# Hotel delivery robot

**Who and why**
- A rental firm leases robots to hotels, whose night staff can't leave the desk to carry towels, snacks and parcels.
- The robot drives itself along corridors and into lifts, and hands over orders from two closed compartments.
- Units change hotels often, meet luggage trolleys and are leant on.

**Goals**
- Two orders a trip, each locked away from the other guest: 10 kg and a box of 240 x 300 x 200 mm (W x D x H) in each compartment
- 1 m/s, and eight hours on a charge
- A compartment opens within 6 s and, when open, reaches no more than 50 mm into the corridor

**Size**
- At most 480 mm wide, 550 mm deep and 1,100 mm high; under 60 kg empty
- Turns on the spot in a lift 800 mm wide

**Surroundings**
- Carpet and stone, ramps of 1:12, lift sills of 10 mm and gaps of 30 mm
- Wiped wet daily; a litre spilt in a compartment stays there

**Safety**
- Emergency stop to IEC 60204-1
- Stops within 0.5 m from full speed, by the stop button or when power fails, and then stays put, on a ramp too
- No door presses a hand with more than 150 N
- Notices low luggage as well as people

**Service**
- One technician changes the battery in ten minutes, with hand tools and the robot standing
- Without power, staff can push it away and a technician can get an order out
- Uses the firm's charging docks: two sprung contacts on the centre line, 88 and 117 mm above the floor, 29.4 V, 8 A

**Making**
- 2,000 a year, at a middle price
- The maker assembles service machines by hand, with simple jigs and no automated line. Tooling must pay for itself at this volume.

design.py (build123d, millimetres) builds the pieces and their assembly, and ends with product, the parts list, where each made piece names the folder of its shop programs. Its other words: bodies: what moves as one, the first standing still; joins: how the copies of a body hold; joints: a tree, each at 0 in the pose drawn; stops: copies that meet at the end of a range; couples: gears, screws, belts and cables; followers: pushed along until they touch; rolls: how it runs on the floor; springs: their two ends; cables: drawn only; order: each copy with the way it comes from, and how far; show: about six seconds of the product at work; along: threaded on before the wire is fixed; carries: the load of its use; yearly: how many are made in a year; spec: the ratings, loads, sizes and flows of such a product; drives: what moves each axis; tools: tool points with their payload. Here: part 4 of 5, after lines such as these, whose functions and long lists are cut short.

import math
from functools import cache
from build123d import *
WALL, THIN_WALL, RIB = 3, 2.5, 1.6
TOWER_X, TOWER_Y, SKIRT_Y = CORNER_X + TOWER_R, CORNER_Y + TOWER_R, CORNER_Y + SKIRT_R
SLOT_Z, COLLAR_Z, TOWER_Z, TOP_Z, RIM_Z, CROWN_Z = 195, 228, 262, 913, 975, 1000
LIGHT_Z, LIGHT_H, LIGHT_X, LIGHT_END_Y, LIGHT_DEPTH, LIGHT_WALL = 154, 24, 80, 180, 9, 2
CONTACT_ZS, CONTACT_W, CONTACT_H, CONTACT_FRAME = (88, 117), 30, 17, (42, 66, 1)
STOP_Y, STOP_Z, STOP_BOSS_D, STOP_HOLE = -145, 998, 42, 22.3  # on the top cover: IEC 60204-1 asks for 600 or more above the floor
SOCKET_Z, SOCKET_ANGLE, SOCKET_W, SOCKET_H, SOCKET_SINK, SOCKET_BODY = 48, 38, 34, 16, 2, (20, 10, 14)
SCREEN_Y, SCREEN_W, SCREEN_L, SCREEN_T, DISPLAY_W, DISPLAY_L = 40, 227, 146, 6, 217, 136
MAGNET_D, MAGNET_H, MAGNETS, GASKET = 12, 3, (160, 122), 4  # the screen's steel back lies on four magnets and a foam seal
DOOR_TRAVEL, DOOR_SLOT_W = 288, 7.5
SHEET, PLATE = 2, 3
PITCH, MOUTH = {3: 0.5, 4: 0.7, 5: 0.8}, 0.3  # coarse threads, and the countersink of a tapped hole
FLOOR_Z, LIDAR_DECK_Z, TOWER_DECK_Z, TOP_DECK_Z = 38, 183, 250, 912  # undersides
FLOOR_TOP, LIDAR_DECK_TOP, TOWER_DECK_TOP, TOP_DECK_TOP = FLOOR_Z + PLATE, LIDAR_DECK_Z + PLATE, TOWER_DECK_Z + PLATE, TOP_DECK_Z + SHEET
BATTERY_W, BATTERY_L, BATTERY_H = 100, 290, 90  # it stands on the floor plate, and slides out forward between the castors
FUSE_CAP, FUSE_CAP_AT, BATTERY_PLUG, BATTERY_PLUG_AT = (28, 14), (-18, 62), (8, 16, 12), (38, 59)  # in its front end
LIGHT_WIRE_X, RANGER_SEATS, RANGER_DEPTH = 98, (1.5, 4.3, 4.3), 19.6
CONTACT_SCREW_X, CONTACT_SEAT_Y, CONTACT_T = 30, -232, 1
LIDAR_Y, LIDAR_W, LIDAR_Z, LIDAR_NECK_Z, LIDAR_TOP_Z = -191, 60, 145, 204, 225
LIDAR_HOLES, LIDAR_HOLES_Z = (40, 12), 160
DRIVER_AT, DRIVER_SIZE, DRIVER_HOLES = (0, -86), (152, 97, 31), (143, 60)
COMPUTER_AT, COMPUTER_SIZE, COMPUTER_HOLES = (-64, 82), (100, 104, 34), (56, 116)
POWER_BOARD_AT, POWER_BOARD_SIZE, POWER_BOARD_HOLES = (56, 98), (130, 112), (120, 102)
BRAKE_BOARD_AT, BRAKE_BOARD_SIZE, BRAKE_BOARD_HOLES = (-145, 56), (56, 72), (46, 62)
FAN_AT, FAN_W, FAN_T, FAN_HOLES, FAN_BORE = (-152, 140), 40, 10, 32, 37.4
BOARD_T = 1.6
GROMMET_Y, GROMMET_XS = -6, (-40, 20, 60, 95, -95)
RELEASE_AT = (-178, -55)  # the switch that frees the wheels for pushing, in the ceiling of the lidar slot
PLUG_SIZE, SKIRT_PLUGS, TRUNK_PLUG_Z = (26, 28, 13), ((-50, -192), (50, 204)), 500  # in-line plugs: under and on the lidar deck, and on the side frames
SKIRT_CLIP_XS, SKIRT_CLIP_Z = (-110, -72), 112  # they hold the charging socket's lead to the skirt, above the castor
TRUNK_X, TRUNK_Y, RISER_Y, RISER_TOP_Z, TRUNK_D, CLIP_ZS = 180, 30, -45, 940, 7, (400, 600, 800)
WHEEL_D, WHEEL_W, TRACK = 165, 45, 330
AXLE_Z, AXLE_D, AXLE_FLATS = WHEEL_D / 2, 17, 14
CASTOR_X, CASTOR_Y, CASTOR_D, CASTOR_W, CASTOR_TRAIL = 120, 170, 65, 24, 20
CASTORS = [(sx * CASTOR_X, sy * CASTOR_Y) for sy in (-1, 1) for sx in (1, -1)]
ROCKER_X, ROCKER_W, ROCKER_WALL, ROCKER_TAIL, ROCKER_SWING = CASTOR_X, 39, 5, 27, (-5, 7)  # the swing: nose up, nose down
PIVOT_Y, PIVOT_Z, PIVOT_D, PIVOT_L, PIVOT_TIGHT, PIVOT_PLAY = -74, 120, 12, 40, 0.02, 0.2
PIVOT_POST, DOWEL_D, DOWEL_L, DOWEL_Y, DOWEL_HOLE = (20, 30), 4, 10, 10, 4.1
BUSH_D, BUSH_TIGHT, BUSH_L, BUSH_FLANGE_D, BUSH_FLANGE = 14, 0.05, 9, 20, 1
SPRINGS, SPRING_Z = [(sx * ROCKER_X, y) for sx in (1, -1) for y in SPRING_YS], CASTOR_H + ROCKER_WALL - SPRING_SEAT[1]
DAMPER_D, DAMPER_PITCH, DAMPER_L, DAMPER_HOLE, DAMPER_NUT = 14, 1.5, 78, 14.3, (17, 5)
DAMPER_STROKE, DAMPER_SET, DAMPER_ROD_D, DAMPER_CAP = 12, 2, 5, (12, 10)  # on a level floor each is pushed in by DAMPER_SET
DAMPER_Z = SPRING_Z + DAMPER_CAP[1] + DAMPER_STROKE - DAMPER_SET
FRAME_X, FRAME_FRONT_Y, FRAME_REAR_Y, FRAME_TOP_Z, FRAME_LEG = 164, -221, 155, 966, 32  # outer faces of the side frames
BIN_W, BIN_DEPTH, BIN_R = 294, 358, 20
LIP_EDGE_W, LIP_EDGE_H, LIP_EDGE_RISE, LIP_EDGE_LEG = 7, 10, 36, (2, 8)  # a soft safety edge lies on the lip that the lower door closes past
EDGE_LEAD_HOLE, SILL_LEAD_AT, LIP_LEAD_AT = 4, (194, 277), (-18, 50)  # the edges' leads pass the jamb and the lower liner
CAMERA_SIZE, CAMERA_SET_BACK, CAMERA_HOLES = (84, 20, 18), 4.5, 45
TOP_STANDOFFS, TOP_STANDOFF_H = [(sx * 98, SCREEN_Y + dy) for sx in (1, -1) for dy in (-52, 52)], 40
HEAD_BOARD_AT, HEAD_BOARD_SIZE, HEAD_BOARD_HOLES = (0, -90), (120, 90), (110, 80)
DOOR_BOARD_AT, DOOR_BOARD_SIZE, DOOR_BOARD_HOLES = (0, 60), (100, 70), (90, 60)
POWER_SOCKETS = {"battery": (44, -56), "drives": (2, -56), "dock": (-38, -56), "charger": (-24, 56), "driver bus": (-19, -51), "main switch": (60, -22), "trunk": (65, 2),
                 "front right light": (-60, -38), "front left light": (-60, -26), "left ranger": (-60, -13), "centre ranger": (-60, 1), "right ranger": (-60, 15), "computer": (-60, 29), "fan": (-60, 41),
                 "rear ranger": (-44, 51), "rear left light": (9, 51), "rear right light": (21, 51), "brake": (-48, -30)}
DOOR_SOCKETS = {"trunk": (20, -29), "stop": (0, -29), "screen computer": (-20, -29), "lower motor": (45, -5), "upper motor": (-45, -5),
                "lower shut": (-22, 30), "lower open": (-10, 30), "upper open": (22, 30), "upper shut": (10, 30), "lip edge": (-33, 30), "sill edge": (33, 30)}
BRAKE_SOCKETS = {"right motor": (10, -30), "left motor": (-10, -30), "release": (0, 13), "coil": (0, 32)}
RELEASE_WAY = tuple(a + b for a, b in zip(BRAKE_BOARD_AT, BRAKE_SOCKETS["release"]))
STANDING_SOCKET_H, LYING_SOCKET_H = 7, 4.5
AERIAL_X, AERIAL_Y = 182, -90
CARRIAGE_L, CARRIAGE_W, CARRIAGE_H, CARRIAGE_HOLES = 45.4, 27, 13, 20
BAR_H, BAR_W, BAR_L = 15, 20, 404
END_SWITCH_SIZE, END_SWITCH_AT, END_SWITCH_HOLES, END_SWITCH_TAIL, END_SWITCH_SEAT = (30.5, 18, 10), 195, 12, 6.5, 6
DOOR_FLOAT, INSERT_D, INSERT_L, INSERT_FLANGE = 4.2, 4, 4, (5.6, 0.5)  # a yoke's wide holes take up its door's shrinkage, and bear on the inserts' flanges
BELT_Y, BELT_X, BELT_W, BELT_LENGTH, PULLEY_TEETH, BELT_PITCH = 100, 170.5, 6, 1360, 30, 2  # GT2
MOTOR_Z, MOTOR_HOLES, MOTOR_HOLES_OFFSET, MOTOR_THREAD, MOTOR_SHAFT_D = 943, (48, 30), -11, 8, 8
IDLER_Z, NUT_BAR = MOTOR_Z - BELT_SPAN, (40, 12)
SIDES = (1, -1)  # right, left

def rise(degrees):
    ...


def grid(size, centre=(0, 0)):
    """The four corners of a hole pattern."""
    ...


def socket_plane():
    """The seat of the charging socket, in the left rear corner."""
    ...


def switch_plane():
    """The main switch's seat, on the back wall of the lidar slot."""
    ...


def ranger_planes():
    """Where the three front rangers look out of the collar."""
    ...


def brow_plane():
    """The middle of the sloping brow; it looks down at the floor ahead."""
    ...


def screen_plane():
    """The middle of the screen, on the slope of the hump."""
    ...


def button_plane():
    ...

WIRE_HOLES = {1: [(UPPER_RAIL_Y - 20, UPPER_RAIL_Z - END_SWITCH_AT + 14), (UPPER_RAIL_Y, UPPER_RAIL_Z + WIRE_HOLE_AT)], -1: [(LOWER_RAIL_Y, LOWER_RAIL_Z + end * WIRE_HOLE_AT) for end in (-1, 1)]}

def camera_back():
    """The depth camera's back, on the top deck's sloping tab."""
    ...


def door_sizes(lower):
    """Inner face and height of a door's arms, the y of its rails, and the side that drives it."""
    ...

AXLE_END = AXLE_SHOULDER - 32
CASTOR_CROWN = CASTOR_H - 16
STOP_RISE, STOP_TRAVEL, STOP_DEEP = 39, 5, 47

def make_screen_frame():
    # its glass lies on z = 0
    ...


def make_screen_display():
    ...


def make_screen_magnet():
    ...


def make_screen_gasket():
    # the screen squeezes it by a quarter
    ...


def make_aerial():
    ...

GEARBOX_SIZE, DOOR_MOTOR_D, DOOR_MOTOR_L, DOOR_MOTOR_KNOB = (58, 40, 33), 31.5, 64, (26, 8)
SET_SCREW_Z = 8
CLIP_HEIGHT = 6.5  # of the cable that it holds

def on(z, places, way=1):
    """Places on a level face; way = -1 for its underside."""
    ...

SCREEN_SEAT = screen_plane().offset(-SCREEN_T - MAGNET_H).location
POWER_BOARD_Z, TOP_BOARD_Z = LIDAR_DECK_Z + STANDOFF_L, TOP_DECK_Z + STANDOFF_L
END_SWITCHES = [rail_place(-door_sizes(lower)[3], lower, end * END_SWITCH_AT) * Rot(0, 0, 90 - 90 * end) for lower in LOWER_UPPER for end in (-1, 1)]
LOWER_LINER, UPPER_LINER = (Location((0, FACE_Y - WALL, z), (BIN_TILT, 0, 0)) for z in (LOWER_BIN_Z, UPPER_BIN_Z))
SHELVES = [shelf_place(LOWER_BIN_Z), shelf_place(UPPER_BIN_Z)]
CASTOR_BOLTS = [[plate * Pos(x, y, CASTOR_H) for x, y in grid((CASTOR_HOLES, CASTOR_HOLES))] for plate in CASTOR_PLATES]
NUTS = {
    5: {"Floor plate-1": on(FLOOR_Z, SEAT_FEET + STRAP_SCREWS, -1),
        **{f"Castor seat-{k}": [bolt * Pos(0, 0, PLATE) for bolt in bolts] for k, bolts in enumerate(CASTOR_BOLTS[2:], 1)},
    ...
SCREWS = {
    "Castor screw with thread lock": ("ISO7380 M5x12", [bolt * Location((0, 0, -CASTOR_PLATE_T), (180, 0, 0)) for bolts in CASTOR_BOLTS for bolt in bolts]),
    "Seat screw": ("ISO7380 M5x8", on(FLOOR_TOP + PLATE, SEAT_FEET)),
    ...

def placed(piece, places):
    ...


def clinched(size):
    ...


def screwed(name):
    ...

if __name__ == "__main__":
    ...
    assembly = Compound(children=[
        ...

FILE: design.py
        *placed(make_aerial(), on(RIM_Z - WALL, [(side * AERIAL_X, AERIAL_Y) for side in SIDES])),  # Aerial
        *placed(make_screen_magnet(), [SCREEN_SEAT * Pos(x, y) for x, y in grid(MAGNETS)]),  # Screen magnet
        SCREEN_SEAT * make_screen_gasket(),  # Screen gasket-1
        screen_plane().location * make_screen_frame(),  # Screen frame-1
        screen_plane().location * make_screen_display(),  # Screen display-1
        *clinched(5),  # Clinch nut M5
        *clinched(4),  # Clinch nut M4
        *clinched(3),  # Clinch nut M3
        *screwed("Castor screw with thread lock"),  # Castor screw with thread lock
        *screwed("Seat screw"),  # Seat screw
        *screwed("Cap screw with thread lock"),  # Cap screw with thread lock
        *screwed("Strap screw"),  # Strap screw
        *screwed("Battery bar screw"),  # Battery bar screw
        *screwed("Floor screw with thread lock"),  # Floor screw with thread lock
        *screwed("Lidar deck screw with thread lock"),  # Lidar deck screw with thread lock
        *screwed("Tower post screw"),  # Tower post screw
        *screwed("Tower deck screw"),  # Tower deck screw
        *screwed("Lidar screw"),  # Lidar screw
        *screwed("Driver screw with thread lock"),  # Driver screw with thread lock
        *screwed("Computer screw"),  # Computer screw
        *screwed("Fan screw"),  # Fan screw
        *screwed("Board screw"),  # Board screw
        *screwed("Contact screw"),  # Contact screw
        *screwed("Low lug screw"),  # Low lug screw
        *screwed("High lug screw"),  # High lug screw
        *screwed("Skirt screw"),  # Skirt screw
        *screwed("Lining screw"),  # Lining screw
        *screwed("Port screw"),  # Port screw
        *screwed("Collar screw"),  # Collar screw
        *screwed("Foot screw"),  # Foot screw
        *screwed("Rear foot screw"),  # Rear foot screw
        *screwed("Beam screw"),  # Beam screw
        *screwed("Lower rail screw"),  # Lower rail screw
        *screwed("Upper rail screw"),  # Upper rail screw
        *screwed("Buffer screw"),  # Buffer screw
        *screwed("Switch screw"),  # Switch screw
        *screwed("Motor screw with thread lock"),  # Motor screw with thread lock
        *screwed("Idler screw with thread lock"),  # Idler screw with thread lock
        *screwed("Camera screw"),  # Camera screw
        *screwed("Speaker screw"),  # Speaker screw
        *screwed("Shell screw"),  # Shell screw
        *screwed("Door frame screw"),  # Door frame screw
        *screwed("Door screw"),  # Door screw
        *screwed("Carriage screw with thread lock"),  # Carriage screw with thread lock
        *screwed("Clamp screw"),  # Clamp screw
        *screwed("Panel screw"),  # Panel screw
        *screwed("Top cover screw with nylon patch"),  # Top cover screw with nylon patch
        *screwed("Standoff screw"),  # Standoff screw
    ])


# ======== Pieces ========

WHITE, GREY, BLACK = "#f2f0ea plastic", "#8a8a8e plastic", "black plastic"
STEEL, ALUMINIUM, SHEET_ALUMINIUM = "mild steel S235", "aluminium 6061-T6", "aluminium 5052-H32"


def thread(d, start, end, male=False, pitch=None):
    return {"male": male, "d": d, "pitch": pitch or PITCH[d], "from": list(start), "to": list(end)}


def made(material, finish, *names):
    return {name: {"folder": name.lower().replace(" ", "_"), "material": material, "finish": finish} for name in names}


def bought(sold_as, *parts):
    """The parts of one unit: name, material, finish, grams, and any further words."""
    return {name: {"bought": sold_as, "material": material, "finish": finish, "grams": grams, **dict(*more)} for name, material, finish, grams, *more in parts}


SOFT = {"flexible": True}
PIECES = {
    **made("ABS", WHITE, "Front skirt", "Rear skirt", "Collar", "Front shell", "Right side panel", "Left side panel", "Top cover", "Door frame", "Lower door", "Upper door"),
    **made("ABS", GREY, "Slot floor", "Grip lining", "Centre grille", "Corner grille"),
    **made("ABS", "#d8d8d6 plastic", "Lower liner", "Upper liner"),
    **made("PC", "#dfe6ff plastic", "Right light bar", "Left light bar"),
    **made("PA6", BLACK, "Belt clamp"),
    **made(STEEL, "black paint", "Floor plate"),
    **made(STEEL, "zinc steel", "Lidar deck", "Castor seat", "Battery strap", "Battery bar", "Right side frame", "Left side frame", "Cargo shelf", "Top deck", "Lower yoke", "Upper yoke", "Idler nut bar"),
    **made(SHEET_ALUMINIUM, "aluminium", "Tower deck"),
    **made(ALUMINIUM, "aluminium", "Pivot post", "Axle cap", "Rail bar"),
    **made("aluminium A380", "aluminium", "Rocker"),
    **made("free-cutting steel 11SMnPb30", "zinc steel", "Chassis post", "Battery post", "Tower post"),
    **made("spring steel", "blackened steel", "Rocker spring"),
    **made("brass C260", "nickel", "Charging contact"),
    **made("FR4", "green plastic", "Power board", "Brake board", "Door board"),
    **bought("hub motor wheel 6.5 inch, brushless 24 V 150 W, 5 N m, 165 x 45 solid tyre, with Hall sensors and 4096-count encoder",
             ("Hub axle", "steel", "steel", 110), ("Hub stator", "electrical steel", "dark steel", 820), ("Hub windings", "copper", "copper", 400), ("Hub encoder", "FR4", "green plastic", 9),
             ("Hub bearing inner ring", "bearing steel", "steel", 14), ("Hub bearing outer ring", "bearing steel", "steel", 26), ("Hub rotor", "steel and neodymium magnets", "nickel", 460),
             ("Hub drum", "aluminium A380", "aluminium", 390), ("Hub cover", "aluminium A380", "aluminium", 130), ("Hub seal", "rubber NBR", "black rubber", 3), ("Tyre", "rubber", "black rubber", 380)),
    **bought("swivel castor 65 x 24 polyurethane, double ball race, top plate 54 x 54, 50 kg",
             ("Castor plate", "zinc steel", "zinc steel", 135), ("Castor fork", "zinc steel", "zinc steel", 160), ("Castor wheel", "polyurethane on nylon", "#b9b9b4 plastic", 75)),
    **bought("flanged plain bush 12 x 14 x 9, flange 20, plastic", ("Pivot bush", "filled pa6 with solid lubricant", "dark grey plastic", 0.8)),
    **bought("hydraulic damper M14 x 1.5, stroke 12, 2 N s/mm, with return spring and cap",
             ("Damper body", "nickel steel", "nickel", 62, {"threads": [thread(DAMPER_D, (0, 0, 0), (0, 0, DAMPER_L), True, DAMPER_PITCH)]}), ("Damper plunger", "steel with an acetal cap", "steel", 6)),
    **bought("thin nut M14 x 1.5, 17 across flats", ("Damper nut", "zinc steel", "zinc steel", 4, {"threads": [thread(DAMPER_D, (0, 0, 0), (0, 0, DAMPER_NUT[1]), False, DAMPER_PITCH)]})),
    **bought("self-adhesive foam strip 20 x 6, 80 long, with a sliding skin", ("Battery pad", "foam", "black foam", 2.5)),
    **bought("lithium-ion battery 25.2 V 25.6 Ah (7S8P), with protection board, thermistor, 30 A blade fuse and XT60 socket", ("Battery", "lithium-ion cells in a plastic case", "#2f6fc4 plastic", 4200)),
    **bought("2D lidar 60 x 60 x 80, 25 m over 270 degrees, 12 V 2.5 W",
             ("Lidar base", "aluminium", "#1b3560 paint", 200, {"threads": [thread(3, (x, LIDAR_W / 2, z), (x, LIDAR_W / 2 - 7, z)) for x, z in grid(LIDAR_HOLES, (0, LIDAR_HOLES_Z - LIDAR_Z))]}),
             ("Lidar window", "pc", "#10141f plastic", 50)),
    **bought("two-channel servo driver for hub motors, 24 V, 15 A and 30 A peak a channel, CAN, run input, locks out under 18 V", ("Motor driver", "aluminium", "black paint", 430)),
    **bought("fanless navigation computer 12 V 12 W, with inertial unit", ("Navigation computer", "aluminium", "dark grey paint", 420)),
    **bought("Android screen computer 12 V 6 W, with amplifier, Wi-Fi, 4G and lift radio", ("Screen computer", "FR4", "#1d3b6e plastic", 130)),
    **bought("axial fan 40 x 40 x 10, 12 V, 11 m3/h", ("Fan frame", "pbt, glass-filled", BLACK, 10), ("Fan rotor", "pbt, glass-filled", "dark grey plastic", 7)),
    **bought("LED strip 10 x 130, 5 V 1.2 W, addressable, self-adhesive", ("LED strip", "flexible circuit in silicone", "white plastic", 3, SOFT)),
    **bought("ultrasonic ranging module 5 V, two 16 mm transducers", ("Ranger", "FR4 and aluminium", "#3a3a3c plastic", 9)),
    **bought("snap-in charging socket, 2 poles, 60 V 15 A, angled lead outlet", ("Charging socket", "pa6", "dark grey plastic", 6)),
    **bought("service port panel, 2 USB, HDMI and RJ45", ("Service ports", "ABS", GREY, 45)),
    **bought("emergency stop button for a 22 mm hole in a 3 mm panel, 30 mm head, twist release, 2 NC 10 A",
             ("Stop button body", "pa6", BLACK, 14, {"threads": [thread(22, (0, 0, -13), (0, 0, -0.5), True, 1.5)]}), ("Stop button head", "pa6", "#c8201c plastic", 9),
             ("Stop button nut", "pa6", "grey plastic", 4, {"threads": [thread(22, (0, 0, -WALL - 6), (0, 0, -WALL), False, 1.5)]}), ("Stop button contacts", "pa6", "grey plastic", 28)),
    **bought("snap-in rocker switch, round, for a 20 mm hole, on-off, 10 A 36 V DC", ("Main switch body", "pa6", BLACK, 4), ("Main switch rocker", "pc", BLACK, 1.6)),
    **bought("snap-in rocker switch, round, for a 20 mm hole, two poles, on-off, 16 A", ("Release switch body", "pa6", BLACK, 5), ("Release switch rocker", "pc", BLACK, 1.6)),
    **bought("pressure-sensitive safety edge 16 x 7, 475 long, trips at 15 N, self-adhesive, with 8k2 end resistor and lead", ("Sill safety edge", "TPE", WHITE, 35)),
    **bought("pressure-sensitive safety edge 7 x 10, 335 long, trips at 15 N, self-adhesive, with 8k2 end resistor and lead", ("Lip safety edge", "TPE", GREY, 20)),
    **bought("push button for a 12 mm hole in a 3 mm panel, momentary, white cap, 2 A",
             ("Start button body", "stainless steel 304", "stainless steel", 5, {"threads": [thread(12, (0, 0, 0), (0, 0, -12), True, 0.75)]}), ("Start button cap", "pc", WHITE, 0.3),
             ("Start button nut", "nickel brass", "nickel", 1.1, {"threads": [thread(12, (0, 0, -WALL), (0, 0, -WALL - 3), False, 0.75)]})),
    **bought("loudspeaker with square flange 52 x 52, 32 deep, 4 ohm, 5 W", ("Speaker frame", "steel and ferrite", "zinc steel", 104), ("Speaker cone", "paper", "black paper", 1.4, SOFT)),
    **bought("depth camera 84 x 20 x 18, USB, 5 V 2 W", ("Depth camera", "aluminium and glass", BLACK, 60, {"threads": [thread(3, (side * CAMERA_HOLES / 2, 0, 0), (side * CAMERA_HOLES / 2, 0, 6)) for side in SIDES]})),
    **bought("touch screen 10.1 inch, 1280 x 800, 12 V 4 W, with steel back", ("Screen frame", "glass and steel", BLACK, 330), ("Screen display", "glass", "#4fa9e8 plastic", 70)),
    **bought("self-adhesive soft foam gasket 4 x 4, frame 225 x 144", ("Screen gasket", "foam", "black foam", 1.5)),
    **bought("film aerial 14 x 80, self-adhesive", ("Aerial", "flexible circuit", BLACK, 1)),
    **bought("profile rail and carriage miniature 12, long, 340 long, 3.72 kN", ("Door rail", "bearing steel", "ground steel", 213),
             ("Door carriage", "bearing steel", "ground steel", 54, {"threads": [thread(3, (x, y, CARRIAGE_H), (x, y, CARRIAGE_H - 3.5)) for x, y in grid((CARRIAGE_HOLES, CARRIAGE_HOLES))]})),
    **bought("rubber stop buffer 12 x 18 on a steel sleeve, for M3", ("Door buffer", "rubber", "black rubber", 3.5)),
    **bought("inductive proximity sensor, flat 30.5 x 18 x 10, 5 mm range, 12 V, NPN, with lead", ("End switch", "ABS, potted", "#e0a020 plastic", 9)),
    **bought("worm gear motor 24 V 100 rpm, 0.65 N m at 1.05 A, 58 x 40, shaft 8 x 22, with Hall encoder and hand knob",
             ("Door gearbox", "zinc alloy", "zinc alloy", 230, {"threads": [thread(4, (x, y, 0), (x, y, -MOTOR_THREAD)) for x, y in grid(MOTOR_HOLES, (MOTOR_HOLES_OFFSET, 0))]}),
             ("Door motor", "nickel steel", "nickel", 175), ("Door motor shaft", "steel", "steel", 21), ("Door motor knob", "acetal", "#e0a020 plastic", 5)),
    **bought("GT2 timing pulley with one set screw hole, 30 teeth, 6 mm belt, bore 8", ("Door pulley", "aluminium 6061", "aluminium", 8.4, {"threads": [thread(4, (4, 0, SET_SCREW_Z), (8, 0, SET_SCREW_Z))]})),
    **bought("idler pulley GT2, 30 teeth, 6 mm belt, on two ball bearings, bore 5", ("Idler sleeve", "steel", "steel", 4), ("Idler wheel", "aluminium 6061", "aluminium", 6)),
    **bought("timing belt round-tooth 2 mm, 6 wide, endless, 1360 long, 680 teeth", ("Door belt", "rubber", "black rubber", 10, SOFT)),
    **bought("rubber grommet, hole 20, bore 15, flange 23, for 3 mm sheet", ("Deck grommet", "rubber", "black rubber", 2.2, SOFT)),
    **bought("rubber grommet, hole 20, bore 15, flange 23, for 2 mm sheet", ("Frame grommet", "rubber", "black rubber", 2, SOFT)),
    **bought("rubber grommet, hole 12, bore 8, flange 15, for 2 mm sheet", ("Wire grommet", "rubber", "black rubber", 1, SOFT)),
    **bought("self-adhesive cable clip 8 mm", ("Cable clip", "pa6", BLACK, 1)),
    **bought("in-line plug and socket, 16 poles, 10 A, keyed and latched, with self-adhesive holder", ("Harness plug", "pa6", BLACK, 9)),
    **bought("hexagon standoff M4 x 40, female-female, 7 across flats, brass", ("Cover standoff", "brass", "brass", 12.8, {"threads": [thread(4, (0, 0, 0), (0, 0, 10)), thread(4, (0, 0, TOP_STANDOFF_H), (0, 0, TOP_STANDOFF_H - 10))]})),
    **bought("brass hexagon standoff M3 x 15 with 6 mm stud", ("Clamp standoff", "brass", "brass", 3.3, {"threads": [thread(3, (0, 0, 0), (0, 0, -6), True), thread(3, (0, 0, BAR_H), (0, 0, BAR_H - 6))]})),
    **bought("knurled heat-set insert M3 x 4 with flange, brass", ("Door insert", "brass", "brass", 0.25, {"threads": [thread(3, (0, 0, 0), (0, 0, -INSERT_L))]})),
    "Board standoff": {"bought": "STANDOFF M3x10"}, "Clamp insert": {"bought": "INSERT M3x4"},
    "Screen magnet": {"bought": f"MAGNET {MAGNET_D}x{MAGNET_H}"}, "Pivot pin": {"bought": f"ISO2338 {PIVOT_D}x{PIVOT_L}"}, "Post dowel": {"bought": f"ISO2338 {DOWEL_D}x{DOWEL_L}"},
    "Set screw with thread lock": {"bought": "ISO4026 M4x5"}, **{f"Clinch nut M{size}": {"bought": f"CLINCH M{size}"} for size in NUTS},
    **{name: {"bought": standard} for name, (standard, _) in SCREWS.items()},
}


# ======== Bodies, joints and joins ========

def some(name, first, last=None):
    return [f"{name}-{k}" for k in range(first, (last or first) + 1)]


def share(name, k, count):
    """The k-th lot of so many copies."""
    return some(name, (k - 1) * count + 1, k * count)


def every(name):
    return some(name, 1, len(SCREWS[name][1]))


def each(k, *names):
    return [f"{name}-{k}" for name in names]


def nuts_in(sheet):
    """The clinch nuts of one sheet, with their seats."""
    return [(f"Clinch nut M{size}-{k}", seat) for size in NUTS for k, (host, seat) in enumerate([(host, seat) for host, seats in NUTS[size].items() for seat in seats], 1) if host == sheet]


def hub_fixed(k):
    return each(k, "Hub axle", "Hub stator", "Hub windings", "Hub encoder") + share("Hub bearing inner ring", k, 2)


def hub_turning(k):
    return each(k, "Hub rotor", "Hub drum", "Hub cover", "Hub seal", "Tyre") + share("Hub bearing outer ring", k, 2)


X, Y, Z = [1, 0, 0], [0, 1, 0], [0, 0, 1]
WHEELS = ((1, "right", 1), (2, "left", -1))  # copy, name, side
DOORS = ((1, "lower", 1), (2, "upper", -1))  # copy, name, side that drives it and way that it opens
CASTOR_NAMES = ("front right", "front left", "rear right", "rear left")
BODIES, JOINTS, STOPS, COUPLES, DRIVES, FOLLOWERS, COILS = {"chassis": ["Floor plate-1"]}, [], [], [], [], [], []

for k, name, side in WHEELS:
    hub = [side * TRACK / 2, 0, AXLE_Z]
    BODIES[f"{name} axle"] = each(k, "Rocker", "Axle cap", "Castor plate") + share("Cap screw with thread lock", k, 4) + share("Castor screw with thread lock", k, 4) + share("Pivot bush", k, 2) + hub_fixed(k)
    BODIES[f"{name} wheel"] = hub_turning(k)
    # The floor sets the rocker's angle, through its tyre and its castor.
    JOINTS += [{"name": f"{name} suspension", "type": "hinge", "on": "chassis", "moves": f"{name} axle", "at": [side * ROCKER_X, PIVOT_Y, PIVOT_Z], "axis": X, "range": list(ROCKER_SWING), "holds_by": "load"},
               {"name": f"{name} wheel", "type": "hinge", "on": f"{name} axle", "moves": f"{name} wheel", "at": hub, "axis": X}]
    STOPS += [{"joint": f"{name} suspension", "at": angle, "between": each(k, "Rocker", "Pivot post")} for angle in ROCKER_SWING]
    for n, end in enumerate(("front", "rear"), 2 * k - 1):
        damper, place = f"{name} {end} damper", SPRINGS[n - 1]
        BODIES[damper] = each(n, "Damper plunger")
        JOINTS.append({"name": damper, "type": "slide", "on": "chassis", "moves": damper, "at": [*place, DAMPER_Z], "axis": Z, "range": [-DAMPER_SET, DAMPER_STROKE - DAMPER_SET]})
        FOLLOWERS.append({"joint": damper, "between": [f"Damper plunger-{n}", f"Rocker-{k}"], "toward": -1})
        COILS.append({"copy": f"Rocker spring-{n}", "from": [f"{name} axle", [*place, SPRING_Z]], "to": ["chassis", [*place, LIDAR_DECK_Z]]})
    DRIVES.append({"joint": f"{name} wheel", "by": each(k, "Hub stator", "Hub rotor"), "rated": 5, "peak": 12, "speed": 696})

for k, (name, (x, y), carrier) in enumerate(zip(CASTOR_NAMES, CASTORS, ("right axle", "left axle", "chassis", "chassis")), 1):
    BODIES[f"{name} fork"], BODIES[f"{name} castor wheel"] = each(k, "Castor fork"), each(k, "Castor wheel")
    JOINTS += [{"name": f"{name} swivel", "type": "hinge", "on": carrier, "moves": f"{name} fork", "at": [x, y, CASTOR_CROWN], "axis": Z},
               {"name": f"{name} castor", "type": "hinge", "on": f"{name} fork", "moves": f"{name} castor wheel", "at": [x, y + CASTOR_TRAIL, CASTOR_D / 2], "axis": X}]

for k, name, side in DOORS:
    arm_x, arm_z, rail_y, _ = door_sizes(k == 1)
    BODIES[f"{name} door"] = (each(1, f"{name.title()} door", f"{name.title()} yoke") + each(k, "Belt clamp") + share("Door carriage", k, 2) + share("Door insert", k, 4) + share("Door screw", k, 4)
                              + share("Carriage screw with thread lock", k, 8) + share("Clamp insert", k, 2) + share("Clamp screw", k, 2) + (some("Clamp standoff", 1, 2) if k == 2 else []))
    BODIES[f"{name} pulley"], BODIES[f"{name} idler"] = each(k, "Door motor shaft", "Door pulley", "Set screw with thread lock"), each(k, "Idler wheel")
    JOINTS += [{"name": f"{name} door", "type": "slide", "on": "chassis", "moves": f"{name} door", "at": [side * arm_x, rail_y, arm_z], "axis": [0, 0, side], "range": [0, DOOR_TRAVEL]},
               {"name": f"{name} pulley", "type": "hinge", "on": "chassis", "moves": f"{name} pulley", "at": [side * BELT_X, BELT_Y, MOTOR_Z], "axis": [side, 0, 0]},
               {"name": f"{name} idler", "type": "hinge", "on": "chassis", "moves": f"{name} idler", "at": [side * BELT_X, BELT_Y, IDLER_Z], "axis": [side, 0, 0]}]
    arm = f"{name.title()} yoke-1"
    STOPS += [{"joint": f"{name} door", "at": 0, "between": [arm, f"Door buffer-{3 * k - 2}"]}, {"joint": f"{name} door", "at": DOOR_TRAVEL, "between": [arm, f"Door buffer-{k + 1}"]}]
    COUPLES += [{"follows": f"{name} pulley", "drive": f"{name} door", "ratio": 360 / (PULLEY_TEETH * BELT_PITCH), "between": each(k, "Door pulley", "Belt clamp"), "belt": f"Door belt-{k}"},
                {"follows": f"{name} idler", "drive": f"{name} pulley", "between": each(k, "Idler wheel", "Door pulley"), "belt": f"Door belt-{k}"}]
    DRIVES.append({"joint": f"{name} door", "by": each(k, "Door gearbox", "Door motor shaft"), "rated": 50, "peak": 68, "speed": 100, "brake": True})

BODIES["stop head"] = ["Stop button head-1"]
JOINTS.append({"name": "stop button", "type": "slide", "on": "chassis", "moves": "stop head", "at": [0, STOP_Y, STOP_Z + STOP_RISE], "axis": [0, 0, -1], "range": [0, STOP_TRAVEL]})
BODIES["start cap"] = ["Start button cap-1"]
JOINTS.append({"name": "start button", "type": "slide", "on": "chassis", "moves": "start cap", "at": list(button_plane().origin), "axis": list(-button_plane().z_dir), "range": [0, 1.5]})


def joined(copies, host, how):
    return [[copy, host, how] for copy in copies]


GRILLE_COPIES = ["Centre grille-1", "Corner grille-1", "Corner grille-2", "Centre grille-2"]
JOINS = [
    *[join for k in (1, 2) for join in joined(share("Pivot bush", k, 2), f"Rocker-{k}", "press") + joined(each(k, "Pivot pin") + share("Post dowel", k, 2), f"Pivot post-{k}", "press")],
    *joined(some("Board standoff", 1, 8), "Lidar deck-1", "press"), *joined(some("Board standoff", 9, 16), "Top deck-1", "press"),
    *[[nut, sheet, "press"] for sheet in {**NUTS[5], **NUTS[4]} for nut, _ in nuts_in(sheet)],
    # The inserts are melted in, and hold by their knurls
    *joined(some("Door insert", 1, 4), "Lower door-1", "press"), *joined(some("Door insert", 5, 8), "Upper door-1", "press"),
    *[join for k in (1, 2) for join in joined(share("Clamp insert", k, 2), f"Belt clamp-{k}", "press")],
    # Light bars, grilles, rangers and magnets are bonded; strips, clips, plugs, gasket, aerials, pads and safety edges hold by their own adhesive backs.
    *[join for k, skirt in ((1, "Front skirt-1"), (2, "Rear skirt-1")) for join in joined(share("LED strip", k, 2) + each(k, "Right light bar", "Left light bar"), skirt, "glue")],
    *joined(GRILLE_COPIES[:3], "Collar-1", "glue"), [GRILLE_COPIES[3], "Rear skirt-1", "glue"], *[[f"Ranger-{k}", grille, "glue"] for k, grille in enumerate(GRILLE_COPIES, 1)],
    *joined(some("Cable clip", 1, 3) + ["Harness plug-3"], "Right side frame-1", "glue"), *joined(some("Cable clip", 4, 6) + ["Harness plug-4"], "Left side frame-1", "glue"),
    *joined(some("Harness plug", 1, 2), "Lidar deck-1", "glue"), *joined(some("Cable clip", 7, 8), "Rear skirt-1", "glue"),
    *joined(["Sill safety edge-1", "Lip safety edge-1"], "Door frame-1", "glue"),
    *joined(some("Screen magnet", 1, 4) + ["Screen gasket-1"] + some("Aerial", 1, 2), "Top cover-1", "glue"), *[["Screen frame-1", magnet, "magnet"] for magnet in some("Screen magnet", 1, 4)],
    # The liners are cemented into the door frame's sockets all round, so that a spill stays behind the lip.
    *joined(["Lower liner-1", "Upper liner-1"], "Door frame-1", "glue"),
    *[[*each(k, "Battery pad", "Battery strap"), "glue"] for k in (1, 2)], ["Battery pad-3", "Battery bar-1", "glue"],
    ["Charging socket-1", "Rear skirt-1", "snap"], ["Main switch body-1", "Slot floor-1", "snap"], ["Release switch body-1", "Collar-1", "snap"],
    *joined(some("Deck grommet", 1, 5), "Lidar deck-1", "snap"), *joined(some("Deck grommet", 6, 7), "Tower deck-1", "snap"),
    *[join for k, name, _ in WHEELS for join in joined(each(k, "Frame grommet") + share("Wire grommet", k, 2), f"{name.title()} side frame-1", "snap")],
]


# ======== Order of assembly ========

ABOVE, BELOW, FRONT, REAR, RIGHT, LEFT = [0, 0, 1], [0, 0, -1], [0, -1, 0], [0, 1, 0], [1, 0, 0], [-1, 0, 0]


def put(copies, way=None, travel=30):
    step = {"put": [copies] if isinstance(copies, str) else copies}
    return {**step, "from": list(way), "travel": travel} if way else step


def group(name, way, travel, *steps):
    """Built aside, then brought in."""
    return [{"group": name, "steps": list(steps)}, put(f"@{name}", way, travel)]


def with_nuts(sheet):
    """A sheet, and its clinch nuts face by face."""
    faces = {}
    for nut, seat in nuts_in(sheet):
        faces.setdefault(tuple(round(v, 3) + 0.0 for v in Plane(seat).z_dir), []).append(nut)
    return [put(sheet), *[put(nuts, way, 10) for way, nuts in faces.items()]]


def suspension_steps(k, name, side):
    """The bushes are lowered into the window and pushed outward; then the pin is pressed through the post."""
    bushes = [{"put": [bush], "path": [[-way * BUSH_L, 0, 0], [0, 0, 40]]} for bush, way in zip(share("Pivot bush", k, 2), SIDES)]
    return group(f"{name} suspension", ABOVE, 110, put(f"Rocker-{k}"), *bushes, put(f"Pivot post-{k}", ABOVE, 110), put(f"Pivot pin-{k}", [side, 0, 0], 50), put(share("Post dowel", k, 2), BELOW))


def castor_steps(k):
    """One screw lies over the wheel, and passes beside it."""
    screws = share("Castor screw with thread lock", k, 4)
    over = max(range(4), key=lambda n: CASTOR_BOLTS[k - 1][n].position.Y)
    return [put(each(k, "Castor plate", "Castor fork", "Castor wheel"), BELOW, 70), put(screws[:over] + screws[over + 1:], BELOW, 70), {"put": [screws[over]], "path": [[0, 0, -14], [30, 0, 0], [0, 0, -56]]}]


def light_steps(k, way):
    return [put(share("LED strip", k, 2), way, 70), put(each(k, "Right light bar", "Left light bar"), way, 80)]


def frame_steps(k, name, side):
    """Guides for both doors, and the drive of one."""
    out, back, other = [side, 0, 0], [-side, 0, 0], 3 - k
    rails = lambda n: each(n, "Door rail", "Door carriage")
    return [put(each(k, "Frame grommet") + share("Wire grommet", k, 2), out), put(share("Cable clip", k, 3) + [f"Harness plug-{k + 2}"], out),
            put(rails(k), out), put(share("Lower rail screw", k, 5), out), put(f"Rail bar-{k}", out), put(rails(k + 2), out), put(share("Upper rail screw", k, 5), out, 40),
            put(share("Door buffer", k, 2), out), put(share("Buffer screw", k, 2), out),
            put(share("End switch", other, 2), out), put(share("Switch screw", other, 4), out),
            put(each(k, "Door gearbox", "Door motor", "Door motor shaft", "Door motor knob"), back, 24), put(share("Motor screw with thread lock", k, 4), out), put(f"Door pulley-{k}", out), put(f"Set screw with thread lock-{k}", REAR, 10),
            put(f"Idler nut bar-{k}", back, 15), put(each(k, "Idler sleeve", "Idler wheel"), out), put(f"Idler screw with thread lock-{k}", out),
            {"put": [f"Door belt-{k}"], "in_place": "wound"},  # it is endless: laid over both wheels with the idler slid up, then tightened
            *group(f"belt clamp {k}", out, 30, put(f"Belt clamp-{k}"), put(share("Clamp insert", k, 2), out), *([put(some("Clamp standoff", 1, 2), out)] if k == 2 else []))]


def door_steps(k, name, side):
    right, left = some("Carriage screw with thread lock", 8 * k - 7, 8 * k - 4), some("Carriage screw with thread lock", 8 * k - 3, 8 * k)
    return [*group(f"{name} door leaf", REAR, 140, put(f"{name.title()} door-1"), put(share("Door insert", k, 4), FRONT), put(f"{name.title()} yoke-1", FRONT, 90), put(share("Door screw", k, 4), FRONT)),
            put(right, RIGHT), put(left, LEFT), put(share("Clamp screw", k, 2), [side, 0, 0])]


# The tower is built aside, and lifts off the base as a whole.
TOWER_STEPS = [
    *with_nuts("Right side frame-1"),
    *[step for k in (1, 2) for step in group(f"shelf {k}", LEFT, 40, *with_nuts(f"Cargo shelf-{k}"))],
    *group("top deck", LEFT, 40, *with_nuts("Top deck-1"), put(some("Board standoff", 9, 16), BELOW), put("Depth camera-1", brow_plane().z_dir), put(every("Camera screw"), -brow_plane().z_dir),
           put(["Screen computer-1", "Door board-1"], ABOVE), put(some("Board screw", 9, 16), ABOVE), put(some("Cover standoff", 1, 4), ABOVE), put(every("Standoff screw"), BELOW)),
    put(every("Beam screw")[0::2], RIGHT), *group("left side frame", LEFT, 40, *with_nuts("Left side frame-1")), put(every("Beam screw")[1::2], LEFT),
    *[step for drive in DOORS for step in frame_steps(*drive)],
    *group("front shell", FRONT, 90, put("Front shell-1"), *[put(each(k, "Speaker frame", "Speaker cone"), REAR) for k in (1, 2)], put(every("Speaker screw"), REAR)),
    put(every("Shell screw"), REAR),
    *group("compartments", Plane(SHELVES[0]).y_dir, 430, put("Door frame-1"), put(["Lower liner-1", "Upper liner-1"], FRONT, 60),
           put("Sill safety edge-1", ABOVE), {"put": ["Lip safety edge-1"], "path": [[0, 0, 12], [0, 30, 0]]}),
    put(every("Door frame screw"), REAR, 50),
    *[step for drive in DOORS for step in door_steps(*drive)],
]

ORDER = [
    *with_nuts("Floor plate-1"),
    *[step for k in (1, 2) for step in group(f"castor seat {k}", ABOVE, 60, *with_nuts(f"Castor seat-{k}"))], put(every("Seat screw"), ABOVE),
    *[step for wheel in WHEELS for step in suspension_steps(*wheel)], put(some("Floor screw with thread lock", 1, 2), BELOW),
    *[step for k in (1, 2) for step in group(f"strap {k}", ABOVE, 150, put(f"Battery strap-{k}"), put(f"Battery pad-{k}", BELOW, 100))], put(every("Strap screw"), ABOVE),
    put(some("Chassis post", 1, 8) + some("Battery post", 1, 2), ABOVE, 150), put(some("Floor screw with thread lock", 3, 12), BELOW), put(some("Rocker spring", 1, 4), ABOVE, 100),
    # The dampers thread into the springs as the deck comes down; the jig's clamps press it home, with 90 N, until it is screwed on.
    *group("lidar deck", ABOVE, 60, *with_nuts("Lidar deck-1"), put(some("Board standoff", 1, 8), BELOW), put(some("Deck grommet", 1, 5), ABOVE),
           put(["Lidar base-1", "Lidar window-1"], FRONT, 80), put(every("Lidar screw"), REAR), put("Motor driver-1", BELOW, 40), put(every("Driver screw with thread lock"), BELOW),
           put(some("Tower post", 1, 6), ABOVE), put(every("Tower post screw"), BELOW), put(["Fan frame-1", "Fan rotor-1"], ABOVE), put(every("Fan screw"), ABOVE),
           *[step for k in range(1, 5) for step in group(f"damper {k}", BELOW, 30, put(each(k, "Damper body", "Damper plunger")), put(f"Damper nut-{k}", ABOVE))],
           put(some("Damper nut", 5, 8), ABOVE), put("Harness plug-1", BELOW), put("Harness plug-2", ABOVE)),
    put(every("Lidar deck screw with thread lock"), ABOVE),
    put(["Navigation computer-1", "Power board-1", "Brake board-1"], ABOVE, 70), put(every("Computer screw") + some("Board screw", 1, 8), ABOVE),
    *group("slot floor", ABOVE, 70, put("Slot floor-1"), put(["Main switch body-1", "Main switch rocker-1"], switch_plane().z_dir)),
    *group("grip lining", ABOVE, 70, put("Grip lining-1"), put("Service ports-1", ABOVE), put(every("Port screw"), ABOVE)),
    put(every("Lining screw"), ABOVE, 50),

    *group("collar", ABOVE, 50, put("Collar-1"), put(["Release switch body-1", "Release switch rocker-1"], BELOW),
           *[put(copy, -plane.z_dir) for copies in (GRILLE_COPIES, some("Ranger", 1, 3)) for copy, plane in zip(copies, ranger_planes())],
           *group("tower deck", ABOVE, 40, *with_nuts("Tower deck-1"), put(some("Deck grommet", 6, 7), ABOVE)), put(every("Collar screw"), ABOVE)),
    put(every("Tower deck screw"), ABOVE),
    # Skirts, castors, wheels and battery go into the closed chassis, so each comes out with the rest in place; a skirt is plugged in 120 mm before it is home.
    put("Battery-1", FRONT, 400), *group("battery bar", FRONT, 100, put("Battery bar-1"), put("Battery pad-3", REAR)), put(every("Battery bar screw"), FRONT, 100),
    *group("front skirt", FRONT, 230, put("Front skirt-1"), *light_steps(1, FRONT), put(some("Charging contact", 1, 2), REAR), put(every("Contact screw"), REAR)),
    *group("rear skirt", REAR, 290, put("Rear skirt-1"), *light_steps(2, REAR), put(GRILLE_COPIES[3], FRONT), put("Ranger-4", FRONT), put("Charging socket-1", socket_plane().z_dir), put(some("Cable clip", 7, 8), FRONT)),
    put(every("Low lug screw"), BELOW), put(some("High lug screw", 1, 2), ABOVE, 90), put(some("High lug screw", 3, 4), BELOW, 160),
    put(some("Skirt screw", 1, 2), RIGHT), put(some("Skirt screw", 3, 4), LEFT),
    *[step for k in range(1, 5) for step in castor_steps(k)],
    *[put(hub_fixed(k) + hub_turning(k), BELOW, 140) for k in (1, 2)], put(some("Axle cap", 1, 2), BELOW, 50), put(every("Cap screw with thread lock"), BELOW, 60),
    *group("tower", ABOVE, 60, *TOWER_STEPS), put(every("Foot screw"), ABOVE, 730),
    *[{"put": [screw], "path": [[0, 0, 30], [side * 40, 0, 0]]} for screw, side in zip(every("Rear foot screw"), 2 * SIDES)],
    put(["Right side panel-1", "Left side panel-1"], ABOVE, 730), put(some("Panel screw", 1, 2), RIGHT, 50), put(some("Panel screw", 3, 4), LEFT, 50),
    # Without power: a suction cup lifts the screen, and through its opening a finger winds either door by its motor's knob.
    *group("top cover", ABOVE, 70, put("Top cover-1"), put(["Start button body-1", "Start button cap-1"], button_plane().z_dir), put("Start button nut-1", -button_plane().z_dir), put(some("Aerial", 1, 2), BELOW, 70),
           put(["Stop button body-1", "Stop button head-1"], ABOVE, 60), put("Stop button nut-1", BELOW), put("Stop button contacts-1", BELOW),
           put(some("Screen magnet", 1, 4) + ["Screen gasket-1"], ABOVE)),
    put(every("Top cover screw with nylon patch"), ABOVE, 50), put(["Screen frame-1", "Screen display-1"], ABOVE),
]


# ======== Cables ========

def cable(d, *corners, finish="black rubber", start_on="chassis"):
    """A cable along straight runs, with bends of 3.3 diameters; start_on carries its end and its first bend."""
    line = [Vector(p) for p in corners]
    ways = [(b - a).normalized() for a, b in zip(line, line[1:])]
    points = [(line[0], ways[0])]
    for corner, before, after in zip(line[1:], ways, ways[1:]):
        lead = 3.3 * d * rise(before.get_angle(after) / 2)
        points += [(corner - before * lead, before), (corner + after * lead, after)]
    points.append((line[-1], ways[-1]))
    points = [now for now, last in zip(points, [None] + points) if not last or (now[0] - last[0]).dot(now[1]) > 1]
    return {"d": d, "finish": finish, "through": [[start_on if k < 2 else "chassis", [round(v, 2) for v in p], [round(v, 3) for v in way]] for k, (p, way) in enumerate(points)]}


def lying(name, dx=0):
    """The mouth of a socket on the power board's edge."""
    x, y = POWER_SOCKETS[name]
    return Vector(POWER_BOARD_AT[0] + x + dx, POWER_BOARD_AT[1] + y, POWER_BOARD_Z + BOARD_T + LYING_SOCKET_H)


BOARDS = {"power": (POWER_SOCKETS, POWER_BOARD_AT, POWER_BOARD_Z), "brake": (BRAKE_SOCKETS, BRAKE_BOARD_AT, POWER_BOARD_Z), "door": (DOOR_SOCKETS, DOOR_BOARD_AT, TOP_BOARD_Z)}


def down_to(name, z, board="power"):
    """From a height down into a standing socket."""
    sockets, (x0, y0), z0 = BOARDS[board]
    x, y = sockets[name]
    return (x0 + x, y0 + y, z), (x0 + x, y0 + y, z0 + BOARD_T + STANDING_SOCKET_H)


def upright(x, y, start, end):
    return (x, y, start), (x, y, end)


def out_of(plane, depth, run):
    """Straight back from the rear of a unit."""
    return plane.offset(-depth).origin, plane.offset(-depth - run).origin


def trunk(side, start, *rest, **look):
    """From the electronics bay up the outside of a side frame to its plug, and from there in at the top."""
    x, half = side * (FRAME_X + CLIP_HEIGHT), PLUG_SIZE[0] / 2
    return [cable(TRUNK_D, start, (side * TRUNK_X, TRUNK_PLUG_Y, PLUG_Z), *upright(side * TRUNK_X, TRUNK_Y, PLUG_Z, 290), *upright(x, RISER_Y, 350, TRUNK_PLUG_Z - half), **look),
            cable(TRUNK_D, *upright(x, RISER_Y, TRUNK_PLUG_Z + half, 860), *upright(side * 188, RISER_Y, 905, RISER_TOP_Z), *rest, **look)]


def skirt_lead(d, end, pole, start, low, *rest, **look):
    """A lead of a skirt, in a loop that lets the skirt be drawn off 120 mm and is too short to reach a castor: from the height low it rises to the skirt's plug, and goes on from there to the power board."""
    (x, y), z, half = SKIRT_PLUGS[end > 0], SKIRT_PLUG_ZS[end > 0], end * PLUG_SIZE[0] / 2
    x, inward = x + pole, half + end * 3.6 * d
    return [cable(d, *start, *upright(x, y + half + end * 18, low, z), (x, y + half, z), **look), cable(d, (x, y - half, z), (x, y - inward, z), *rest, **look)]


def front_way(pole, side, last_y, top):
    """From the front plug down beside the lidar, over the battery, and through the lidar deck."""
    x = SKIRT_PLUGS[0][0] + 11 + 0.6 * pole
    return (x, -165, UNDER_DRIVER_Z), (x, -130, UNDER_DRIVER_Z), *upright(DOCK_WAY + side * 2.5, last_y, UNDER_DRIVER_Z, top)


def rear_way(pole, name, top):
    """From the rear plug up, and down into a socket of the power board."""
    return (SKIRT_PLUGS[1][0] + pole, 170, top), *down_to(name, top)


SKIRT_PLUG_ZS, CLIPPED_Y = (LIDAR_DECK_Z - PLUG_SIZE[2] / 2, LIDAR_DECK_TOP + PLUG_SIZE[2] / 2), SKIRT_Y - WALL - CLIP_HEIGHT
SOCKET_OUTLET = socket_plane().from_local_coords((0, 0, 4 - SOCKET_BODY[2])) + (0, 0, SOCKET_BODY[1] / 2)
BATTERY_OUTLET = Vector(BATTERY_PLUG_AT[0], -BATTERY_L / 2 - BATTERY_PLUG[2], FLOOR_TOP + BATTERY_PLUG_AT[1])
LIP_LEAD = (LOWER_LINER * Pos((LIP_EDGE_H - BIN_W) / 2, *LIP_LEAD_AT)).position
PLUG_Z, TRUNK_PLUG_Y, UNDER_DRIVER_Z = lying("trunk").Z, lying("trunk").Y, 149
DRIVER_REAR_Y, DRIVER_PLUG_Z, LIGHT_WIRE_Z = DRIVER_AT[1] + DRIVER_SIZE[1] / 2, 161, LIGHT_Z + LIGHT_H / 2
LIDAR_WAY, DOCK_WAY, DRIVER_WAY, BATTERY_WAY, BRAKE_WAY = GROMMET_XS
HEAD_X, HEAD_FRONT_Y, HEAD_REAR_Y, HEAD_PLUG_Z = HEAD_BOARD_SIZE[0] / 2, HEAD_BOARD_AT[1] - HEAD_BOARD_SIZE[1] / 2, HEAD_BOARD_AT[1] + HEAD_BOARD_SIZE[1] / 2, TOP_BOARD_Z + 7
CAMERA_MIDDLE, SCREEN_PLUG = camera_back().offset(CAMERA_SIZE[2] / 2).origin, screen_plane().from_local_coords((0, -28, -SCREEN_T - 6))
SWITCH_TAILS = [(switch * Pos(END_SWITCH_TAIL, 0, END_SWITCH_SIZE[2] / 2)).position for switch in END_SWITCHES]
MOTOR_CAP_X, INSIDE_X = FRAME_X - SHEET - (GEARBOX_SIZE[2] + DOOR_MOTOR_D - 4) / 2, FRAME_X - 9


def light_lead(side, end):
    return (side * LIGHT_WIRE_X, end * (SKIRT_Y - LIGHT_DEPTH), LIGHT_WIRE_Z), (side * LIGHT_WIRE_X, end * (SKIRT_Y - 22), LIGHT_WIRE_Z)


def switch_lead(k, side, end):
    """From an end switch in through its grommet."""
    (y, z), tail = WIRE_HOLES[side][end > 0], SWITCH_TAILS[k]
    x = side * max(abs(tail.X), FRAME_X + 11)
    way = [(x, tail.Y, tail.Z + 16 * end), (x, y, tail.Z + 16 * end)] if abs(y - tail.Y) > 1 else [(tail.X, y, tail.Z + 4 * end), (x, y, z - 13 * end)]
    return tail, *way, (x, y, z), (side * INSIDE_X, y, z)


FAN_LEAD = [(FAN_AT[0] + FAN_W / 2, FAN_AT[1], LIDAR_DECK_TOP + 6), (-120, FAN_AT[1], LIDAR_DECK_TOP + 6), (-105, 150, 211), (-20, 150, 211), *down_to("fan", 211)]

# Rails, all from the battery (25.2 V, 29.4 V full) through the 30 A blade fuse and the plug in its front end, behind the front skirt:
# - drive rail, 24 V, 13 A (30 A peak), behind two relays in series: servo driver -> both hub motors, each by one lead with three phases, Hall sensors and encoder.
#   The first relay charges the driver through 22 ohm and a 0.2 A resettable fuse, and the second closes once the rail is up. The controller reads the rail behind each,
#   so it finds a welded contact or a short at every start. A diode across each leads braking current back to the battery.
#   Its branch of 3 A climbs the right trunk to the door board, whose two H-bridges drive the door motors and read their currents, encoders, four end switches (12 V) and two safety edges.
#   With a worm of 30 to 40%, a bridge's limit is 1.05 A or 68 to 91 N upward, and 0.34 A downward, which with the door's weight is 49 N at most.
#   A door slows to 30 mm/s for its last 60 mm, and reverses when it needs 20 N more than usual, or when an edge is pressed or its lead breaks; one opens only while the other is shut.
# - stop, category 1 of IEC 60204-1, in two channels: the driver runs only while current flows through its run input, which the controller reads back.
#   The button's two pairs pass straight through the door board and down the right trunk, so the driver can't run with the tower unplugged.
#   Either contact of the button cuts that current: the driver brakes (0.6 s from 1 m/s, loaded), and a moving door backs off 40 mm. 0.8 s later each contact's own timer drops its relay.
# - the brake board lives on the drive rail, and shorts the motors through rectifiers only under 15 V, when the driver has locked itself out. The robot stops in 0.4 m, and creeps at 0.25 m/s on a 1:12 ramp.
#   The release switch opens that short, so that staff push the dead robot freely; its second pole lies in one channel of the stop, so that it can't drive while released. The worms hold the doors.
# - logic rail, 24 V, 3 A, behind the main switch and a 5 A fuse, into two converters:
#   12 V, 5 A (3.3 A at full volume): navigation computer (-> lidar, service ports), fan, and by the right trunk the door board's controller and the screen computer (-> screen, camera, speakers, start button, aerials);
#   5 V, 2 A: four light strips, four rangers, and the controller's 3.3 V.
# - charging, 29.4 V, 8 A: front contacts or rear socket, each through a 12 A fuse and an ideal diode (0.2 W), so that neither is live.
#   The controller reads both inlets, and keeps both drive relays open while a charger is plugged into the socket.
# CAN joins controller, servo driver and door board; Ethernet in the left trunk joins the two computers.
CABLES = [
    cable(7, BATTERY_OUTLET, *upright(BATTERY_OUTLET.X, -182, BATTERY_OUTLET.Z, 147), (BATTERY_OUTLET.X, -120, 147), *upright(BATTERY_WAY, GROMMET_Y - 3, 147, PLUG_Z), lying("battery"), finish="red rubber"),
    cable(7, (DRIVER_WAY - 2, DRIVER_REAR_Y, DRIVER_PLUG_Z), (DRIVER_WAY - 2, GROMMET_Y - 14, DRIVER_PLUG_Z), (DRIVER_WAY - 2, GROMMET_Y + 8, PLUG_Z), lying("drives"), finish="red rubber"),
    cable(3, (DRIVER_WAY + 4, DRIVER_REAR_Y, DRIVER_PLUG_Z), (DRIVER_WAY + 4, GROMMET_Y - 13, DRIVER_PLUG_Z), (DRIVER_WAY + 4, GROMMET_Y + 17, 215), *down_to("driver bus", 215)),
    *[cable(6.5, (side * (TRACK / 2 + AXLE_END), 0, AXLE_Z), (side * 85, 0, AXLE_Z), (side * 87, -75, AXLE_Z), (side * 93, -100, DRIVER_PLUG_Z), (side * (DRIVER_SIZE[0] / 2 - 10), -100, DRIVER_PLUG_Z), start_on=f"{name} axle") for _, name, side in WHEELS],
    *[cable(4, (10 - DRIVER_SIZE[0] / 2, y, low), (BRAKE_WAY, y, low), *upright(BRAKE_WAY, GROMMET_Y + 3 * side, low, high), *down_to(f"{name} motor", high, "brake"))
      for (_, name, side), y, low, high in zip(WHEELS, (-76, -66), (DRIVER_PLUG_Z, DRIVER_PLUG_Z + 6), (217, 222))],
    cable(3, *down_to("brake", 224)[::-1], *down_to("coil", 224, "brake"), finish="yellow rubber"),
    cable(5, (RELEASE_AT[0] + 7, RELEASE_AT[1] + 3.5, 246), (RELEASE_WAY[0], RELEASE_AT[1] + 3.5, 244), *down_to("release", 244, "brake")),
    *[part for side, z, colour in zip((-1, 1), CONTACT_ZS, ("black rubber", "red rubber")) for pole in [6 + 3 * side]
      for part in skirt_lead(3, -1, pole, [(side * 21, CONTACT_SEAT_Y + CONTACT_T, z), (side * 21, -178, z), (SKIRT_PLUGS[0][0] + pole, -178, z)], z + 20,
                             *front_way(pole, side, GROMMET_Y + 3, PLUG_Z), lying("dock", side * 2.5), finish=colour)],
    *skirt_lead(5, 1, -5.5, [*upright(SOCKET_OUTLET.X, SOCKET_OUTLET.Y, SOCKET_OUTLET.Z, SKIRT_CLIP_Z), (-130, CLIPPED_Y, SKIRT_CLIP_Z), (-52, CLIPPED_Y, SKIRT_CLIP_Z), (-15, CLIPPED_Y, 90)], 90, lying("charger")),
    cable(4, *out_of(switch_plane(), 22, 16), (150, 16, 216), *down_to("main switch", 216), finish="red rubber"),
    cable(5, (0, LIDAR_Y, LIDAR_Z - 2.5), (0, -135, LIDAR_Z - 2.5), *upright(LIDAR_WAY, GROMMET_Y, LIDAR_Z - 2.5, 204), (LIDAR_WAY, COMPUTER_AT[1] - COMPUTER_SIZE[1] / 2, 204), finish="blue rubber"),
    *skirt_lead(2.5, -1, -3, [*light_lead(1, -1), (60, -222, 126)], 126, *front_way(-3, 1, GROMMET_Y - 3, 210), *down_to("front right light", 210)),
    *skirt_lead(2.5, -1, -9, [*light_lead(-1, -1), (-78, -222, 105)], 105, *front_way(-9, -1, GROMMET_Y - 3, 215), *down_to("front left light", 211)),
    *skirt_lead(2.5, 1, 11, [*light_lead(1, 1), (80, 222, 118)], 118, *rear_way(11, "rear right light", 211)),
    *skirt_lead(2.5, 1, 6, [*light_lead(-1, 1), (-50, 222, 110)], 110, *rear_way(6, "rear left light", 211)),
